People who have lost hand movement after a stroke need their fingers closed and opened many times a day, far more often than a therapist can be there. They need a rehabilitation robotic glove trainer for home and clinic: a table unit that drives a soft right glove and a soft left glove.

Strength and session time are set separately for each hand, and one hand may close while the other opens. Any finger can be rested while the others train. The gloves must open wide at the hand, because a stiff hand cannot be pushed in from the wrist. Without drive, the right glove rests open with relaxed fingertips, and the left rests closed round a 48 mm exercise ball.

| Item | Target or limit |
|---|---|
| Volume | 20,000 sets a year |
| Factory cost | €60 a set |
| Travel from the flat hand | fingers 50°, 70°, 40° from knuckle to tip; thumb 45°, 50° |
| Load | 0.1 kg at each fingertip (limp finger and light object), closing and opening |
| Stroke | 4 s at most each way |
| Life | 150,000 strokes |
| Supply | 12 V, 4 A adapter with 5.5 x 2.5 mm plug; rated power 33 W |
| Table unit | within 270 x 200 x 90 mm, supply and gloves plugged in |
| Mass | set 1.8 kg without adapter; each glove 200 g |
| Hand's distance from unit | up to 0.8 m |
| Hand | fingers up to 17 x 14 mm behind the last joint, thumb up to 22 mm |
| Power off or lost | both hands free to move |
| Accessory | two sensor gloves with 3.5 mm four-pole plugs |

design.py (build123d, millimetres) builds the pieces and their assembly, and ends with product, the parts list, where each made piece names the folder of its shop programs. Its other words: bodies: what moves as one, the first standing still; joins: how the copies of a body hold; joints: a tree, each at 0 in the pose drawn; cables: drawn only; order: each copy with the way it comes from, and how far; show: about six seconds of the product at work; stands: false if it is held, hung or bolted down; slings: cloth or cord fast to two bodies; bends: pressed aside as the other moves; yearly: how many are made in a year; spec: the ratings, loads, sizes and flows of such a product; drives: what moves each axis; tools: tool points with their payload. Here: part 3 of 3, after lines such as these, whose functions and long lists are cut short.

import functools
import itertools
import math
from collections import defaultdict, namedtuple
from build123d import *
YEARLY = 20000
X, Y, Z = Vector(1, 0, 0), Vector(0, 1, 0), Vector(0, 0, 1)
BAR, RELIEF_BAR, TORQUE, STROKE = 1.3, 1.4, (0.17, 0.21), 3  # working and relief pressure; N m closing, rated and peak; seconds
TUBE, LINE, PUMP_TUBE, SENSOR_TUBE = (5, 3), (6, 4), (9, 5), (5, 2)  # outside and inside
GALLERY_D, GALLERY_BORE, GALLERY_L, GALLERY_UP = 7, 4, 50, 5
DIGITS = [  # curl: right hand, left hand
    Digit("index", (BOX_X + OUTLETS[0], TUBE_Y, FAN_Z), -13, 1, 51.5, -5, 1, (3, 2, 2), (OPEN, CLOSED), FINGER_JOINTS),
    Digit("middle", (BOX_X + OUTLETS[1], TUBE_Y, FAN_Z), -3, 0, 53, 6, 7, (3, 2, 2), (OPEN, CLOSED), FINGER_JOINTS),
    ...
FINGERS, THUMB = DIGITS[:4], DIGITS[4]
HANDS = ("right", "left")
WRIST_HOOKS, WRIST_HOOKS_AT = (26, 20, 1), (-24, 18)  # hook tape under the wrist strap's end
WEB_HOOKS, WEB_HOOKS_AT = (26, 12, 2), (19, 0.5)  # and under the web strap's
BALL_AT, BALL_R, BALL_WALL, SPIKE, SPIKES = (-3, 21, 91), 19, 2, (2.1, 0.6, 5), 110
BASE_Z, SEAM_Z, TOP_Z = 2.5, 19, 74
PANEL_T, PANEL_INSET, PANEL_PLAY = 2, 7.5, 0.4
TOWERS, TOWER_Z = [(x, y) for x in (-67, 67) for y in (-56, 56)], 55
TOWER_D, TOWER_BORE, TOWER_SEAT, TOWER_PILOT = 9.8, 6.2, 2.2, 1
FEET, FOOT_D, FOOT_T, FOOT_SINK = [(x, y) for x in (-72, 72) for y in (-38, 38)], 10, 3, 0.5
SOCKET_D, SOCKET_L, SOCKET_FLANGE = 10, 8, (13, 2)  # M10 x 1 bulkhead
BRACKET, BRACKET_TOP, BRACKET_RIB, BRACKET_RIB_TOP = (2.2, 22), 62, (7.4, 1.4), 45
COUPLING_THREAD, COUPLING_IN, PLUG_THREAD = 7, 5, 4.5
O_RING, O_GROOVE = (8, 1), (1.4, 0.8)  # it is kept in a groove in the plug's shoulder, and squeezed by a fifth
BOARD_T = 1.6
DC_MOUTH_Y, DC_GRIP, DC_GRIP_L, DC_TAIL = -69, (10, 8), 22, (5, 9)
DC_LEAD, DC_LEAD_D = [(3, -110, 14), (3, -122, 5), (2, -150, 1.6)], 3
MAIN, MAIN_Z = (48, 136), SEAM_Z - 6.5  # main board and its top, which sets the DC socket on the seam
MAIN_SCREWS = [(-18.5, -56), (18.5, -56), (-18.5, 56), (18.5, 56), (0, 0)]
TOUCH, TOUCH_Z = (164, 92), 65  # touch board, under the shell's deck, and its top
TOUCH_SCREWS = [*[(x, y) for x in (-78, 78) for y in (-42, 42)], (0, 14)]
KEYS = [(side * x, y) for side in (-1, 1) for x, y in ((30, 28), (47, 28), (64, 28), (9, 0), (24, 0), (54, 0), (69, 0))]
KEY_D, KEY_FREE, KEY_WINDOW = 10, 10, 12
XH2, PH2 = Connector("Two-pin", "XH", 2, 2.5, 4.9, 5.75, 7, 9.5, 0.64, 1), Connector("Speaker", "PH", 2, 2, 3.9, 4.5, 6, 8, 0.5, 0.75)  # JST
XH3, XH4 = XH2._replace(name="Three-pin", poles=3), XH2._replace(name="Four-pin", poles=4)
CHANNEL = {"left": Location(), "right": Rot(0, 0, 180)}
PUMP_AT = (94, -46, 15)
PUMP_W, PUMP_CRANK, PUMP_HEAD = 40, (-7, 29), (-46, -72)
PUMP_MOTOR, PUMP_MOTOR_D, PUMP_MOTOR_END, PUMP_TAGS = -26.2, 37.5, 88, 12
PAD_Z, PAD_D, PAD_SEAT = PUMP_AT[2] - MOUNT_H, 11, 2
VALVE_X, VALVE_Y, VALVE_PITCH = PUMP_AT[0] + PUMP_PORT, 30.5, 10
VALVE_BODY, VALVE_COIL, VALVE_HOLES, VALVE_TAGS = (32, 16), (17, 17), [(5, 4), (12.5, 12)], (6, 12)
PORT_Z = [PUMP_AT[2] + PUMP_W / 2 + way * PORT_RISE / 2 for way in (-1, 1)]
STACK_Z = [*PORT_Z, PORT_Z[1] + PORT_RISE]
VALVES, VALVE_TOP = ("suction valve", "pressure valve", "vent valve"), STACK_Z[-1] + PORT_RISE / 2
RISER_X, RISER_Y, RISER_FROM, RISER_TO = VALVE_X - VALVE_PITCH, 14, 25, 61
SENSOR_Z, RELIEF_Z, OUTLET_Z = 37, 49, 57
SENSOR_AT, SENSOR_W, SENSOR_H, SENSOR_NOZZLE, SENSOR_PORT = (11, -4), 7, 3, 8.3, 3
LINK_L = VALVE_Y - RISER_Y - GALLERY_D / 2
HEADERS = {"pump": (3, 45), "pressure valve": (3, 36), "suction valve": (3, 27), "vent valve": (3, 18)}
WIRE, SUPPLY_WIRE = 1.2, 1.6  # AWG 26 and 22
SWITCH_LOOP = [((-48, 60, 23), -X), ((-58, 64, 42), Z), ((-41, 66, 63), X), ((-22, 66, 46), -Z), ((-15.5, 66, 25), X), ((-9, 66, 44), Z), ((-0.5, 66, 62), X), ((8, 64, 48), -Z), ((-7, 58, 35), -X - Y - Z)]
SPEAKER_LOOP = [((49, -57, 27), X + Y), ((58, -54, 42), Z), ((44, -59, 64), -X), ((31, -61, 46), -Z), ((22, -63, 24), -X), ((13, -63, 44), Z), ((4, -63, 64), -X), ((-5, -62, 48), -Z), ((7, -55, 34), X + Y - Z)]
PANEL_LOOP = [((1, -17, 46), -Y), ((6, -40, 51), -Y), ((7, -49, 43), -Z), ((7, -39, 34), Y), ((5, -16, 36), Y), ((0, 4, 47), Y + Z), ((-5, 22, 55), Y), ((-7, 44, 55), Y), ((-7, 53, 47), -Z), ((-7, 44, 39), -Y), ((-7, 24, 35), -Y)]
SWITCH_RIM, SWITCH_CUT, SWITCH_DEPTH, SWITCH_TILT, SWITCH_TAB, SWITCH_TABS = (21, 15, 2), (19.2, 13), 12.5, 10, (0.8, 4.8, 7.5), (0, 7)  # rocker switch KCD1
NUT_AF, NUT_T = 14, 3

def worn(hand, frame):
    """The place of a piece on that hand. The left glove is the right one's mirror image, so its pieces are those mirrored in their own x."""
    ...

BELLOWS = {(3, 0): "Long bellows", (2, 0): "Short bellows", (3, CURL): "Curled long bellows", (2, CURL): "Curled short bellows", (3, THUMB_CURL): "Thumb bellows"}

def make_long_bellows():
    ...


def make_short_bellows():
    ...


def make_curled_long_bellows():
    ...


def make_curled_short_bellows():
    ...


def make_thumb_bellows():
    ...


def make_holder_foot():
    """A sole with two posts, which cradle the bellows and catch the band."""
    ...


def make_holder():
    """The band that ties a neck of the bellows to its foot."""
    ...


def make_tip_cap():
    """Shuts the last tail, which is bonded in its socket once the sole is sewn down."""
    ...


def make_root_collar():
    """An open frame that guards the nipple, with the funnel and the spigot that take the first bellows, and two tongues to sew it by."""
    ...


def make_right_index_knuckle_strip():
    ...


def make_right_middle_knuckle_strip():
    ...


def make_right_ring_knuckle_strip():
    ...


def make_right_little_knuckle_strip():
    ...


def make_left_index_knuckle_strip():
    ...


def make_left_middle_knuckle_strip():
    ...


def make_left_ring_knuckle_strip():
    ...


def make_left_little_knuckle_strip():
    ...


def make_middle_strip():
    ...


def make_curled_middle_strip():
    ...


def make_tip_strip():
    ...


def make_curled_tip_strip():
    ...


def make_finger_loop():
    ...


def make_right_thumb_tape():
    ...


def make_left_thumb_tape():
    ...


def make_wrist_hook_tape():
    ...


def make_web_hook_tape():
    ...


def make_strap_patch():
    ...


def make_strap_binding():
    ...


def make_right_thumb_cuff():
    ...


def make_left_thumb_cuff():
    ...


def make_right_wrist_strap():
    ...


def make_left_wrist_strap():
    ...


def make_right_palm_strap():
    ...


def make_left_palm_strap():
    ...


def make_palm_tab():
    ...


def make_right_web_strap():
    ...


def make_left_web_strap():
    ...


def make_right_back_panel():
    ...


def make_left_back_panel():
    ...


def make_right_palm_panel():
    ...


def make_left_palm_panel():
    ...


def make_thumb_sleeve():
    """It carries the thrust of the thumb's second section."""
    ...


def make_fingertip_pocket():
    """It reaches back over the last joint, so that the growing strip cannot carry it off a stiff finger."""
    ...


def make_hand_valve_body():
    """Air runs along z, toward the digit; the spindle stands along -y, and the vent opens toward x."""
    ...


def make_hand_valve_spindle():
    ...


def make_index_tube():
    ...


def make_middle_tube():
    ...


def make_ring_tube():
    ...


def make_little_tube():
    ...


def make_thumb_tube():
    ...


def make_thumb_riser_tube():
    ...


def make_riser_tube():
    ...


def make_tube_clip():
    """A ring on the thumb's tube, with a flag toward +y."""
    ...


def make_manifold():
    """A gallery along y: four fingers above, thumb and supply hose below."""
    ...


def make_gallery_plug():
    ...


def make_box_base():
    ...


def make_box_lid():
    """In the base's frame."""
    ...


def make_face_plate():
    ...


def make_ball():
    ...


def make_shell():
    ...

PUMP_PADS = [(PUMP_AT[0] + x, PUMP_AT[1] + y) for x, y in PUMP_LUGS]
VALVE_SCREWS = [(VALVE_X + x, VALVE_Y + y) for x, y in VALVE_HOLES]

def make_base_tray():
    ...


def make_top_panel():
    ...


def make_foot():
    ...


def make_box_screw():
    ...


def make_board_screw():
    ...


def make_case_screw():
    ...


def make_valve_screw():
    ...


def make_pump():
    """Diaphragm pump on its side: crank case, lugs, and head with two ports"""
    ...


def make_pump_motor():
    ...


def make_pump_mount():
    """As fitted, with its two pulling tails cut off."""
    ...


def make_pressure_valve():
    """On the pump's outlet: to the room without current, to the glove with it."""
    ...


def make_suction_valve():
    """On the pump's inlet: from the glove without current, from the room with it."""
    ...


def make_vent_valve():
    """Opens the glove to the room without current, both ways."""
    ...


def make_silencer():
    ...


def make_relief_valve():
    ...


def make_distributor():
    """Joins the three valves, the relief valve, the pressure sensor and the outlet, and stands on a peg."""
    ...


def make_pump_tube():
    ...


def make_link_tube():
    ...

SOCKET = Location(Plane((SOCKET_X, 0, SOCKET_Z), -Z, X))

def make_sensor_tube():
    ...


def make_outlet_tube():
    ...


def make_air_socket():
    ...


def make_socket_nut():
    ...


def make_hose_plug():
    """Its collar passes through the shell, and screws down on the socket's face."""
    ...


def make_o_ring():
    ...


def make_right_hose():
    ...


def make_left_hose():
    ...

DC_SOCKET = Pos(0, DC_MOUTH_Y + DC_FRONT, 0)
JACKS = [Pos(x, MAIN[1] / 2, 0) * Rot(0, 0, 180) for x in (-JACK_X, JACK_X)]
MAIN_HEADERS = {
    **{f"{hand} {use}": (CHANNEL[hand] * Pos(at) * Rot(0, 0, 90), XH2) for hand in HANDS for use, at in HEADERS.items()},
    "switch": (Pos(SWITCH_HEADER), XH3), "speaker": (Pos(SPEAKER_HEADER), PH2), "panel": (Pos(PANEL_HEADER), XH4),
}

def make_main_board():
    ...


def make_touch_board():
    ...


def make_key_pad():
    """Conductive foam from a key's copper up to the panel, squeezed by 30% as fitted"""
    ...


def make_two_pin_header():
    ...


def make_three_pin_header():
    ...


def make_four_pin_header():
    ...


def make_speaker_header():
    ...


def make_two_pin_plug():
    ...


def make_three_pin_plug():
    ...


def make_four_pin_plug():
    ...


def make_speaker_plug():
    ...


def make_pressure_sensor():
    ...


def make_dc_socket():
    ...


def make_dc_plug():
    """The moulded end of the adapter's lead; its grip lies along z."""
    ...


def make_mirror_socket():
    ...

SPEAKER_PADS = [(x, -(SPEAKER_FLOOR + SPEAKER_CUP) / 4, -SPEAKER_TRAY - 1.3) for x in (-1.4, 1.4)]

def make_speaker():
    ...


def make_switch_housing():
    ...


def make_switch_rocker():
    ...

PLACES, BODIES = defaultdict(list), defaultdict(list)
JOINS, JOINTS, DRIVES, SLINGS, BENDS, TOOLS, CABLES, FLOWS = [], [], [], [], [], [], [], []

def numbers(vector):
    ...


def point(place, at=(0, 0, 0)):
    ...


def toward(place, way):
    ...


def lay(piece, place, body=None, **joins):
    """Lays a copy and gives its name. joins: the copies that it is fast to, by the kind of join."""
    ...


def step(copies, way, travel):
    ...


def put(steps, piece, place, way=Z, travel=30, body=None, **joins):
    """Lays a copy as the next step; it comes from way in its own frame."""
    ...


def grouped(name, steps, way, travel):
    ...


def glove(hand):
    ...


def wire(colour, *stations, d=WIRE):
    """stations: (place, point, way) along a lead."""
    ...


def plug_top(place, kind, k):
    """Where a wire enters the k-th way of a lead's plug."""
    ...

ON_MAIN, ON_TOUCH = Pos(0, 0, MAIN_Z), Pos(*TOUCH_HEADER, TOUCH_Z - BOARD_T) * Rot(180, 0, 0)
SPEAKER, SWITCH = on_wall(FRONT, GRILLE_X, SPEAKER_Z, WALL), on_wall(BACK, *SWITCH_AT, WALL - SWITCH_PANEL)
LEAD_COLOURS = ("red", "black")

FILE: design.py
def air_channel(hand, tray, sensor):
    """Pump, valves and distributor are plumbed aside, and go into the base as one. The socket with its nut, and the tubes to sensor and socket, follow in the open base."""
    steps, fitted, turn = [], [], CHANNEL[hand]
    forward = Rot(90, 0, 0)
    socket = put(fitted, "Air socket", turn * SOCKET, Z, 20)
    put(fitted, "Socket nut", turn * SOCKET * Pos(0, 0, -BRACKET[0]) * Rot(180, 0, 0), Z, 12.5)
    pump = lay("Pump", turn * Pos(PUMP_AT))
    steps.append(step([pump, lay("Pump motor", turn * Pos(PUMP_AT) * Pos(PUMP_MOTOR, PUMP_CRANK[1], PUMP_W / 2) * Rot(-90, 0, 0))], Z, 30))
    for x, y in PUMP_PADS:
        put(steps, "Pump mount", turn * Pos(x, y, PAD_Z), -Z, 15, snap=[pump, tray])
    tubes = [put(steps, "Pump tube", turn * Pos(VALVE_X, VALVE_Y, z) * forward, -Z, 20, press=[pump]) for z in PORT_Z]
    block = []
    riser = put(block, "Distributor", turn * Pos(RISER_X, RISER_Y, 0))
    put(block, "Gallery plug", turn * Pos(RISER_X, RISER_Y, RISER_TO), weld=[riser])
    side = turn * Pos(RISER_X, RISER_Y - GALLERY_D / 2, RELIEF_Z) * forward
    link = put(block, "Link tube", side, Z, 10, press=[riser])
    put(block, "Relief valve", side * Pos(0, 0, LINK_L) * Rot(180, 0, 0), -Z, 10, press=[link])
    links = [put(block, "Link tube", turn * Pos(RISER_X, VALVE_Y, z) * forward, -Z, 10, press=[riser]) for z in STACK_Z]
    for k, (use, z) in enumerate(zip(VALVES, STACK_Z)):
        valve = put(block, use.capitalize(), turn * Pos(VALVE_X, VALVE_Y, z), Y, 10, press=[links[k], *tubes[k:k + 1]])
        put(block, "Silencer", turn * Pos(VALVE_X + VALVE_PITCH, VALVE_Y, z) * forward, Z, 10, press=[valve])
    steps += grouped(f"{hand} valves", block, toward(turn, Y), 20)
    steps = grouped(f"{hand} channel", steps, Z, 70) + grouped(f"{hand} socket", fitted, Z, 20)
    for x, y in VALVE_SCREWS:
        put(steps, "Valve screw", turn * Pos(x, y, VALVE_TOP), Z, 50)
    put(steps, "Sensor tube", turn, Z - Y, 8, press=[riser, sensor])
    put(steps, "Outlet tube", turn, Z, 15, press=[riser, socket])

    for k, colour in enumerate(LEAD_COLOURS):
        tag = (PUMP_AT[0] + PUMP_MOTOR - 1.9, PUMP_AT[1] + PUMP_MOTOR_END + 3, PUMP_AT[2] + PUMP_W / 2 + (1 - 2 * k) * PUMP_TAGS)
        over = (VALVE_X + 2, tag[1] + 4 + 2.5 * k, VALVE_TOP + 3)
        climb = (VALVE_X + VALVE_BODY[0] / 2 + 6, over[1], PORT_Z[1] + 12)
        fall = (HEADERS["pump"][0], over[1] - 2, STACK_Z[-1] - 6)
        wire(colour, (turn, tag, -X), (turn, climb, Z - X / 2), (turn, over, -X), (turn, fall, -Z), plug_top(ON_MAIN * MAIN_HEADERS[f"{hand} pump"][0], XH2, k))
        for use, z in zip(VALVES, STACK_Z):
            tag = (VALVE_X - VALVE_COIL[0] / 2 - 2, VALVE_Y + VALVE_BODY[1] + VALVE_TAGS[k], z)
            past = (VALVE_X - VALVE_BODY[0] / 2 - 2 - 1.5 * k, VALVE_Y + VALVE_BODY[1] - 3, z + 4)
            wire(colour, (turn, tag, -X), (turn, past, -Y), plug_top(ON_MAIN * MAIN_HEADERS[f"{hand} {use}"][0], XH2, k))
    return steps


def table_unit():
    steps, fitted = [], []
    tray = put(steps, "Base tray", Location())
    board = put(fitted, "Main board", Pos(0, 0, MAIN_Z - BOARD_T))
    sensors = {hand: put(fitted, "Pressure sensor", ON_MAIN * CHANNEL[hand] * Pos(SENSOR_AT), solder=[board]) for hand in HANDS}
    socket = put(fitted, "DC socket", ON_MAIN * DC_SOCKET, solder=[board])
    for jack in JACKS:
        put(fitted, "Mirror socket", ON_MAIN * jack, solder=[board])
    headers = [(put(fitted, f"{kind.name} header", ON_MAIN * place, solder=[board]), place, kind) for place, kind in MAIN_HEADERS.values()]
    steps += grouped("main board", fitted, Z, 60)
    for x, y in MAIN_SCREWS:
        put(steps, "Board screw", ON_MAIN * Pos(x, y))
    for hand in HANDS:
        steps += air_channel(hand, tray, sensors[hand])
    for copy, place, kind in headers:
        put(steps, f"{kind.name} plug", ON_MAIN * place, press=[copy])

    top = []
    shell = put(top, "Shell", Location())
    put(top, "Speaker", SPEAKER, -Z, 10, glue=[shell])
    housing = lay("Switch housing", SWITCH, snap=[shell])
    rocker = lay("Switch rocker", SWITCH * Pos(0, 0, SWITCH_RIM[2] / 2) * Rot(0, SWITCH_TILT, 0), "rocker")
    top.append(step([housing, rocker], toward(SWITCH, Z), 25))
    JOINTS.append({"name": "power", "type": "hinge", "on": "frame", "moves": "rocker", "at": point(SWITCH, (0, 0, SWITCH_RIM[2] / 2)), "axis": toward(SWITCH, -Y), "range": [0, 2 * SWITCH_TILT], "holds_by": [rocker, housing]})
    keys = []
    touch = put(keys, "Touch board", Pos(0, 0, TOUCH_Z - BOARD_T))
    put(keys, "Four-pin plug", ON_TOUCH, press=[put(keys, "Four-pin header", ON_TOUCH, solder=[touch])])
    keys.append(step([lay("Key pad", Pos(x, y, TOUCH_Z), glue=[touch]) for x, y in KEYS], Z, 10))
    top += grouped("touch board", keys, -Z, 55)
    for x, y in TOUCH_SCREWS:
        put(top, "Board screw", Pos(x, y, TOUCH_Z - BOARD_T) * Rot(180, 0, 0), Z, 55)
    put(top, "Top panel", Pos(0, 0, TOP_Z - PANEL_T), glue=[shell])  # on double-sided tape
    steps += grouped("shell", top, Z, 70)
    for x, y in TOWERS:
        put(steps, "Case screw", Pos(x, y, TOWER_Z - TOWER_SEAT) * Rot(180, 0, 0), Z, 70)
    steps.append(step([lay("Foot", Pos(x, y, BASE_Z + FOOT_SINK), glue=[tray]) for x, y in FEET], -Z, 10))
    supply = Pos(0, DC_MOUTH_Y, SEAM_Z) * Rot(90, 0, 0)
    put(steps, "DC plug", supply, press=[socket])

    here = Location()
    lead = [["frame", point(supply, (0, 0, DC_GRIP_L + DC_TAIL[1])), numbers(-Y)], *[["frame", list(at)] for at in DC_LEAD[:-1]], ["frame", list(DC_LEAD[-1]), numbers(-Y)]]
    CABLES.append({"d": DC_LEAD_D, "finish": "white plastic", "through": lead})
    for k, colour in enumerate(LEAD_COLOURS):
        tab = (SWITCH_TABS[k], 0, -SWITCH_DEPTH - SWITCH_TAB[2] + 1)
        slack = [(here, Vector(at) - Y * 2.5 * k, way) for at, way in SWITCH_LOOP]
        wire("red", (SWITCH, Vector(tab) - Y * SWITCH_TAB[1] / 2, -Y), *slack, plug_top(ON_MAIN * MAIN_HEADERS["switch"][0], XH3, 2 * (1 - k)), d=SUPPLY_WIRE)
        slack = [(here, Vector(at) + Y * 2 * (1 - k), way) for at, way in SPEAKER_LOOP]
        wire(colour, (SPEAKER, SPEAKER_PADS[k], -Z), *slack, plug_top(ON_MAIN * MAIN_HEADERS["speaker"][0], PH2, 1 - k))
    for k, colour in enumerate(("red", "yellow", "white", "black")):
        place, at, _ = plug_top(ON_TOUCH, XH4, k)
        wire(colour, (place, at, Z), *[(Pos(at[0], 0, 0), *station) for station in PANEL_LOOP], plug_top(ON_MAIN * MAIN_HEADERS["panel"][0], XH4, k))
    return steps


def whole():
    steps = table_unit()
    for hand in HANDS:
        parts, line = glove(hand)
        mouth = CHANNEL[hand] * SOCKET * Pos(0, 0, SOCKET_FLANGE[1])
        put(parts, "Hose plug", mouth, -Z, 15, press=[line])
        put(parts, "O-ring", mouth * Pos(0, 0, O_GROOVE[1] / 2), -Z, 15)
        steps += grouped(f"{hand} glove", parts, toward(mouth, Z), 15)
    put(steps, "Ball", worn("left", Pos(BALL_AT)), Y, 60)
    return steps


ORDER = whole()

if __name__ == "__main__":
    assembly = Compound(children=[
        PLACES["Base tray"][0] * make_base_tray(),  # Base tray-1
        PLACES["Main board"][0] * make_main_board(),  # Main board-1
        *[place * piece for piece in [make_pressure_sensor()] for place in PLACES["Pressure sensor"]],  # Pressure sensor
        PLACES["DC socket"][0] * make_dc_socket(),  # DC socket-1
        *[place * piece for piece in [make_mirror_socket()] for place in PLACES["Mirror socket"]],  # Mirror socket
        *[place * piece for piece in [make_two_pin_header()] for place in PLACES["Two-pin header"]],  # Two-pin header
        PLACES["Three-pin header"][0] * make_three_pin_header(),  # Three-pin header-1
        PLACES["Speaker header"][0] * make_speaker_header(),  # Speaker header-1
        *[place * piece for piece in [make_four_pin_header()] for place in PLACES["Four-pin header"]],  # Four-pin header
        *[place * piece for piece in [make_board_screw()] for place in PLACES["Board screw"]],  # Board screw
        *[place * piece for piece in [make_pump()] for place in PLACES["Pump"]],  # Pump
        *[place * piece for piece in [make_pump_motor()] for place in PLACES["Pump motor"]],  # Pump motor
        *[place * piece for piece in [make_pump_mount()] for place in PLACES["Pump mount"]],  # Pump mount
        *[place * piece for piece in [make_pump_tube()] for place in PLACES["Pump tube"]],  # Pump tube
        *[place * piece for piece in [make_distributor()] for place in PLACES["Distributor"]],  # Distributor
        *[place * piece for piece in [make_gallery_plug()] for place in PLACES["Gallery plug"]],  # Gallery plug
        *[place * piece for piece in [make_sensor_tube()] for place in PLACES["Sensor tube"]],  # Sensor tube
        *[place * piece for piece in [make_link_tube()] for place in PLACES["Link tube"]],  # Link tube
        *[place * piece for piece in [make_relief_valve()] for place in PLACES["Relief valve"]],  # Relief valve
        *[place * piece for piece in [make_suction_valve()] for place in PLACES["Suction valve"]],  # Suction valve
        *[place * piece for piece in [make_silencer()] for place in PLACES["Silencer"]],  # Silencer
        *[place * piece for piece in [make_pressure_valve()] for place in PLACES["Pressure valve"]],  # Pressure valve
        *[place * piece for piece in [make_vent_valve()] for place in PLACES["Vent valve"]],  # Vent valve
        *[place * piece for piece in [make_valve_screw()] for place in PLACES["Valve screw"]],  # Valve screw
        *[place * piece for piece in [make_two_pin_plug()] for place in PLACES["Two-pin plug"]],  # Two-pin plug
        PLACES["Three-pin plug"][0] * make_three_pin_plug(),  # Three-pin plug-1
        PLACES["Speaker plug"][0] * make_speaker_plug(),  # Speaker plug-1
        *[place * piece for piece in [make_four_pin_plug()] for place in PLACES["Four-pin plug"]],  # Four-pin plug
        PLACES["Shell"][0] * make_shell(),  # Shell-1
        PLACES["Speaker"][0] * make_speaker(),  # Speaker-1
        PLACES["Switch housing"][0] * make_switch_housing(),  # Switch housing-1
        PLACES["Switch rocker"][0] * make_switch_rocker(),  # Switch rocker-1
        *[place * piece for piece in [make_air_socket()] for place in PLACES["Air socket"]],  # Air socket
        *[place * piece for piece in [make_socket_nut()] for place in PLACES["Socket nut"]],  # Socket nut
        PLACES["Touch board"][0] * make_touch_board(),  # Touch board-1
        *[place * piece for piece in [make_key_pad()] for place in PLACES["Key pad"]],  # Key pad
        PLACES["Top panel"][0] * make_top_panel(),  # Top panel-1
        *[place * piece for piece in [make_outlet_tube()] for place in PLACES["Outlet tube"]],  # Outlet tube
        *[place * piece for piece in [make_case_screw()] for place in PLACES["Case screw"]],  # Case screw
        *[place * piece for piece in [make_foot()] for place in PLACES["Foot"]],  # Foot
        PLACES["DC plug"][0] * make_dc_plug(),  # DC plug-1
        PLACES["Right back panel"][0] * make_right_back_panel(),  # Right back panel-1
        PLACES["Right palm panel"][0] * make_right_palm_panel(),  # Right palm panel-1
        PLACES["Right wrist strap"][0] * make_right_wrist_strap(),  # Right wrist strap-1
        *[place * piece for piece in [make_strap_binding()] for place in PLACES["Strap binding"]],  # Strap binding
        PLACES["Right palm strap"][0] * make_right_palm_strap(),  # Right palm strap-1
        *[place * piece for piece in [make_palm_tab()] for place in PLACES["Palm tab"]],  # Palm tab
        PLACES["Right web strap"][0] * make_right_web_strap(),  # Right web strap-1
        *[place * piece for piece in [make_strap_patch()] for place in PLACES["Strap patch"]],  # Strap patch
        *[place * piece for piece in [make_wrist_hook_tape()] for place in PLACES["Wrist hook tape"]],  # Wrist hook tape
        *[place * piece for piece in [make_web_hook_tape()] for place in PLACES["Web hook tape"]],  # Web hook tape
        *[place * piece for piece in [make_manifold()] for place in PLACES["Manifold"]],  # Manifold
        *[place * piece for piece in [make_index_tube()] for place in PLACES["Index tube"]],  # Index tube
        *[place * piece for piece in [make_middle_tube()] for place in PLACES["Middle tube"]],  # Middle tube
        *[place * piece for piece in [make_ring_tube()] for place in PLACES["Ring tube"]],  # Ring tube
        *[place * piece for piece in [make_little_tube()] for place in PLACES["Little tube"]],  # Little tube
        *[place * piece for piece in [make_thumb_tube()] for place in PLACES["Thumb tube"]],  # Thumb tube
        PLACES["Right hose"][0] * make_right_hose(),  # Right hose-1
        *[place * piece for piece in [make_box_base()] for place in PLACES["Box base"]],  # Box base
        *[place * piece for piece in [make_box_lid()] for place in PLACES["Box lid"]],  # Box lid
        *[place * piece for piece in [make_box_screw()] for place in PLACES["Box screw"]],  # Box screw
        *[place * piece for piece in [make_face_plate()] for place in PLACES["Face plate"]],  # Face plate
        *[place * piece for piece in [make_tube_clip()] for place in PLACES["Tube clip"]],  # Tube clip
        *[place * piece for piece in [make_hand_valve_body()] for place in PLACES["Hand valve body"]],  # Hand valve body
        *[place * piece for piece in [make_hand_valve_spindle()] for place in PLACES["Hand valve spindle"]],  # Hand valve spindle
        *[place * piece for piece in [make_thumb_riser_tube()] for place in PLACES["Thumb riser tube"]],  # Thumb riser tube
        *[place * piece for piece in [make_riser_tube()] for place in PLACES["Riser tube"]],  # Riser tube
        *[place * piece for piece in [make_root_collar()] for place in PLACES["Root collar"]],  # Root collar
        *[place * piece for piece in [make_long_bellows()] for place in PLACES["Long bellows"]],  # Long bellows
        *[place * piece for piece in [make_holder()] for place in PLACES["Holder"]],  # Holder
        *[place * piece for piece in [make_holder_foot()] for place in PLACES["Holder foot"]],  # Holder foot
        *[place * piece for piece in [make_short_bellows()] for place in PLACES["Short bellows"]],  # Short bellows
        *[place * piece for piece in [make_curled_short_bellows()] for place in PLACES["Curled short bellows"]],  # Curled short bellows
        *[place * piece for piece in [make_tip_cap()] for place in PLACES["Tip cap"]],  # Tip cap
        PLACES["Right index knuckle strip"][0] * make_right_index_knuckle_strip(),  # Right index knuckle strip-1
        *[place * piece for piece in [make_middle_strip()] for place in PLACES["Middle strip"]],  # Middle strip
        *[place * piece for piece in [make_tip_strip()] for place in PLACES["Tip strip"]],  # Tip strip
        *[place * piece for piece in [make_fingertip_pocket()] for place in PLACES["Fingertip pocket"]],  # Fingertip pocket
        *[place * piece for piece in [make_finger_loop()] for place in PLACES["Finger loop"]],  # Finger loop
        PLACES["Right middle knuckle strip"][0] * make_right_middle_knuckle_strip(),  # Right middle knuckle strip-1
        PLACES["Right ring knuckle strip"][0] * make_right_ring_knuckle_strip(),  # Right ring knuckle strip-1
        PLACES["Right little knuckle strip"][0] * make_right_little_knuckle_strip(),  # Right little knuckle strip-1
        *[place * piece for piece in [make_thumb_bellows()] for place in PLACES["Thumb bellows"]],  # Thumb bellows
        PLACES["Right thumb cuff"][0] * make_right_thumb_cuff(),  # Right thumb cuff-1
        PLACES["Right thumb tape"][0] * make_right_thumb_tape(),  # Right thumb tape-1
        *[place * piece for piece in [make_thumb_sleeve()] for place in PLACES["Thumb sleeve"]],  # Thumb sleeve
        *[place * piece for piece in [make_o_ring()] for place in PLACES["O-ring"]],  # O-ring
        *[place * piece for piece in [make_hose_plug()] for place in PLACES["Hose plug"]],  # Hose plug
        PLACES["Left back panel"][0] * make_left_back_panel(),  # Left back panel-1
        PLACES["Left palm panel"][0] * make_left_palm_panel(),  # Left palm panel-1
        PLACES["Left wrist strap"][0] * make_left_wrist_strap(),  # Left wrist strap-1
        PLACES["Left palm strap"][0] * make_left_palm_strap(),  # Left palm strap-1
        PLACES["Left web strap"][0] * make_left_web_strap(),  # Left web strap-1
        PLACES["Left hose"][0] * make_left_hose(),  # Left hose-1
        *[place * piece for piece in [make_curled_long_bellows()] for place in PLACES["Curled long bellows"]],  # Curled long bellows
        PLACES["Left index knuckle strip"][0] * make_left_index_knuckle_strip(),  # Left index knuckle strip-1
        *[place * piece for piece in [make_curled_middle_strip()] for place in PLACES["Curled middle strip"]],  # Curled middle strip
        *[place * piece for piece in [make_curled_tip_strip()] for place in PLACES["Curled tip strip"]],  # Curled tip strip
        PLACES["Left middle knuckle strip"][0] * make_left_middle_knuckle_strip(),  # Left middle knuckle strip-1
        PLACES["Left ring knuckle strip"][0] * make_left_ring_knuckle_strip(),  # Left ring knuckle strip-1
        PLACES["Left little knuckle strip"][0] * make_left_little_knuckle_strip(),  # Left little knuckle strip-1
        PLACES["Left thumb cuff"][0] * make_left_thumb_cuff(),  # Left thumb cuff-1
        PLACES["Left thumb tape"][0] * make_left_thumb_tape(),  # Left thumb tape-1
        PLACES["Ball"][0] * make_ball(),  # Ball-1
    ])


# ---------------------------------------------------------------- the product
def made(material, finish, *names, **more):
    return {name: {"folder": name.lower().replace(" ", "_"), "material": material, "finish": finish, **more} for name in names}


def bought(name, material, finish, grams, **more):
    return {"bought": name, "material": material, "finish": finish, "grams": grams, **more}


def tubing(size, finish, *names, kind="polyurethane", material="TPU"):
    return {name: {"bought": f"{kind} tube {size[0]} x {size[1]}, cut to length", "material": material, "finish": finish, "flexible": True, "tube": size[0]} for name in names}


def thread(male, d, pitch, start, end):
    return {"male": male, "d": d, "pitch": pitch, "from": [0, 0, start], "to": [0, 0, end]}


def paired(*names):
    return [f"{hand.title()} {name}" for hand in HANDS for name in names]


def grip(hand, closed=None, thumb=None):
    values = {}
    for joint in JOINTS:
        if "flexes" in joint and joint["name"].startswith(hand):
            (low, high), part = joint["range"], thumb if "thumb" in joint["name"] else closed
            values[joint["name"]] = 0 if part is None else round(low + part * (high - low))
    return values


ORANGE, BLACK = "#f28a1e fabric", "#161616 fabric"
HAND_VALVE, ROCKER = "miniature quarter-turn three-way valve, outlet open to the room when shut, barbs for 5 x 3 tube", "rocker switch KCD1, 1-pole, 10 A"
PUMP = "diaphragm air pump with brushed motor and suppression capacitor 12 V 12 W, 11 L/min, +150 and -75 kPa"

product = {
    "name": "Two-hand pneumatic rehabilitation robotic glove trainer",
    "yearly": YEARLY,
    "pieces": {
        **made("ABS", "#ffa400 plastic", "Shell"),
        **made("ABS", "#332f2e plastic", "Base tray"),
        **made("PC", "#5d5862 plastic", "Top panel"),  # smoked: lit lamps and digits shine through it
        **made("ABS", "black plastic", "Box base", "Box lid", "Holder", "Holder foot", "Tip cap", "Root collar"),
        **made("ABS", "silver paint", "Face plate"),
        **made("ABS", "white plastic", "Manifold", "Distributor", "Gallery plug", "Tube clip"),
        **made("PVC", "#141414 plastic", *BELLOWS.values(), flexible=True),
        **made("fabric", BLACK, *paired("back panel", "palm panel", "wrist strap", "thumb tape")),
        **made("fabric", "#3a3636 fabric", "Strap binding"),
        **made("fabric", ORANGE, *paired("palm strap", "web strap", "thumb cuff", *[f"{digit.name} knuckle strip" for digit in FINGERS])),
        **made("fabric", ORANGE, "Middle strip", "Curled middle strip", "Tip strip", "Curled tip strip", "Fingertip pocket", "Finger loop", "Thumb sleeve", "Strap patch", "Palm tab"),
        **made("FR4", "green", "Main board", "Touch board"),
        **tubing(TUBE, "black plastic", *[f"{digit.name.title()} tube" for digit in DIGITS], "Riser tube", "Thumb riser tube"),
        **tubing(LINE, "black plastic", "Right hose", "Left hose", "Outlet tube", "Link tube"),
        **tubing(PUMP_TUBE, "white plastic", "Pump tube", kind="silicone", material="silicone"),  # soft, so that the pump floats on its mounts
        **tubing(SENSOR_TUBE, "white plastic", "Sensor tube", kind="silicone", material="silicone"),
        **{name: {"bought": f"sew-on hook tape {size[1]} wide, cut to length", "material": "fabric", "finish": BLACK} for name, size in (("Wrist hook tape", WRIST_HOOKS), ("Web hook tape", WEB_HOOKS))},
        "Hand valve body": bought(HAND_VALVE, "acetal (POM)", "white plastic", 0.8),
        "Hand valve spindle": bought(HAND_VALVE, "acetal (POM)", "white plastic", 1),
        "Pump": bought(PUMP, "PA6", "dark grey plastic", 90),
        "Pump motor": bought(PUMP, "zinc steel", "zinc steel", 215),
        "Pressure valve": bought("3/2 solenoid air valve 12 V 1.6 W, closed at rest", "PBT-GF30", "black plastic", 32),
        "Suction valve": bought("3/2 solenoid air valve 12 V 1.6 W, open at rest", "PBT-GF30", "black plastic", 32),
        "Vent valve": bought("2/2 solenoid air valve 12 V 1 W, open at rest", "PBT-GF30", "black plastic", 28),
        "Relief valve": bought(f"air relief valve {RELIEF_BAR * 100:.0f} kPa, barb for 6 x 4 tube", "acetal (POM)", "white plastic", 1.5),
        "Silencer": bought("push-on air silencer of open-cell foam", "foam", "grey", 0.2),
        "Pump mount": bought("pull-through rubber anti-vibration mount 8 x 8, 40 Shore A, for 4 mm holes", "rubber", "black rubber", 0.6),
        "Air socket": bought("bulkhead air coupling socket M10x1 with a flat, barb for 6 x 4 tube", "acetal (POM)", "black plastic", 1,
                             threads=[thread(True, SOCKET_D, 1, 0, -SOCKET_L), thread(False, COUPLING_THREAD, 0.75, SOCKET_FLANGE[1], SOCKET_FLANGE[1] - COUPLING_IN)]),
        "Hose plug": bought("screw-in air coupling plug M7x0.75 with face seal groove, swivel barb for 6 x 4 tube", "acetal (POM)", "black plastic", 1.5, threads=[thread(True, COUPLING_THREAD, 0.75, 0, -PLUG_THREAD)]),
        "Socket nut": bought("thin panel nut M10x1, hexagon 14, 3 thick, brass", "brass", "nickel", 2.5, threads=[thread(False, SOCKET_D, 1, 0, NUT_T)]),
        "O-ring": {"bought": "ORING 8x1"},
        "Foot": {"bought": "FOOT 10x3"},
        "Box screw": {"bought": "TAPPING 2.2x9.5"},
        "Board screw": {"bought": "TAPPING 2.9x8"},
        "Case screw": {"bought": "TAPPING 2.9x13"},
        "Valve screw": {"bought": "TAPPING 2.9x45"},
        "Pressure sensor": bought("pressure sensor XGZP6859D, -100 to 200 kPa, I2C", "PBT-GF30", "black plastic", 0.3),
        "DC socket": bought("DC barrel socket 5.5 x 2.5, for boards, 24 V 5 A", "PBT-GF30", "black plastic", 1.7),
        "DC plug": bought("DC plug 5.5 x 2.5 on the lead of a mains adapter 12 V 4 A", "PVC", "white plastic", 5),
        "Mirror socket": bought("audio jack socket for boards 3.5 mm, 4-pole, 5 mm high", "PA6-GF30", "black plastic", 0.35),
        "Two-pin header": bought("connector header JST B2B-XH-A", "PA6", "white plastic", 0.3),
        "Three-pin header": bought("connector header JST B3B-XH-A", "PA6", "white plastic", 0.4),
        "Four-pin header": bought("connector header JST B4B-XH-A", "PA6", "white plastic", 0.5),
        "Speaker header": bought("connector header JST B2B-PH-K", "PA6", "white plastic", 0.15),
        "Two-pin plug": bought("connector plug JST XHP-2 with crimp contacts", "PA6", "white plastic", 0.3),
        "Three-pin plug": bought("connector plug JST XHP-3 with crimp contacts in its outer ways", "PA6", "white plastic", 0.35),
        "Four-pin plug": bought("connector plug JST XHP-4 with crimp contacts", "PA6", "white plastic", 0.5),
        "Speaker plug": bought("connector plug JST PHR-2 with crimp contacts", "PA6", "white plastic", 0.15),
        "Key pad": bought(f"self-adhesive conductive foam pad {KEY_D} x {KEY_FREE}", "foam", "grey", 0.1),
        "Speaker": bought("mylar loudspeaker 28 mm, 32 ohm, 0.5 W", "zinc steel", "zinc steel", 5.5),
        "Switch housing": bought(ROCKER, "PA6", "black plastic", 3),
        "Switch rocker": bought(ROCKER, "PA6", "black plastic", 1),
        "Ball": bought("spiked hand exercise ball 48 mm", "rubber", "#10a5e8 plastic", 14, prop=True),
    },
    "bodies": {"frame": ["Base tray-1"], **BODIES},
    "joins": JOINS,
    "joints": JOINTS,
    "slings": SLINGS,
    "bends": BENDS,
    "drives": DRIVES,
    "tools": TOOLS,
    # Rails: 12 V 4 A from the adapter (2.6 A with both gloves filling), through socket J1, fuse F1, the rocker switch and a MOSFET against reversed plugs; 5 V 0.2 A from step-down converter U1.
    # Each pump (12 V, 1 A), pressure and suction valve (12 V, 0.13 A) and vent valve (12 V, 0.08 A) has a MOSFET with a flyback diode, a header and two leads.
    # Once a valve has pulled in, its MOSFET is pulsed to hold it at 87% of its current, which is three quarters of its power.
    # The two pressure sensors and the touch board with its digits (four leads) are on I2C; the speaker has a MOSFET and two leads; the mirror sockets go to analogue inputs.
    # While a hand trains, its vent valve is held shut. Pressure and suction valve on: its pump fills the glove. Both off: it draws the glove empty.
    # The rocker switch cuts all drives. Then, as at a pause or a loss of power, the vent valves open, and pressure or vacuum leaves both gloves.
    # The relief valves open at 140 kPa, above the working 130 and under the 150 at which the pumps stall.
    "cables": CABLES,
    "order": ORDER,
    "show": [
        {"move": {**grip("right", 0.75, 0.6), **grip("left", 0.15, 0.1)}, "seconds": 2},
        {"move": {**grip("right", 0, 0), **grip("left")}, "seconds": 2},
        {"move": {f"right {name} valve": 90 for name in ("middle", "ring", "little", "thumb")}, "seconds": 0.6},
        {"move": {name: value for name, value in grip("right", 0.75, 0.6).items() if "index" in name}, "seconds": 1.6},
    ],
    "stands": False,  # the gloves are worn; only the table unit stands, on its four feet
    "spec": {"grams": 1500, "volts": 12, "watts": 33, "flows": FLOWS},
}
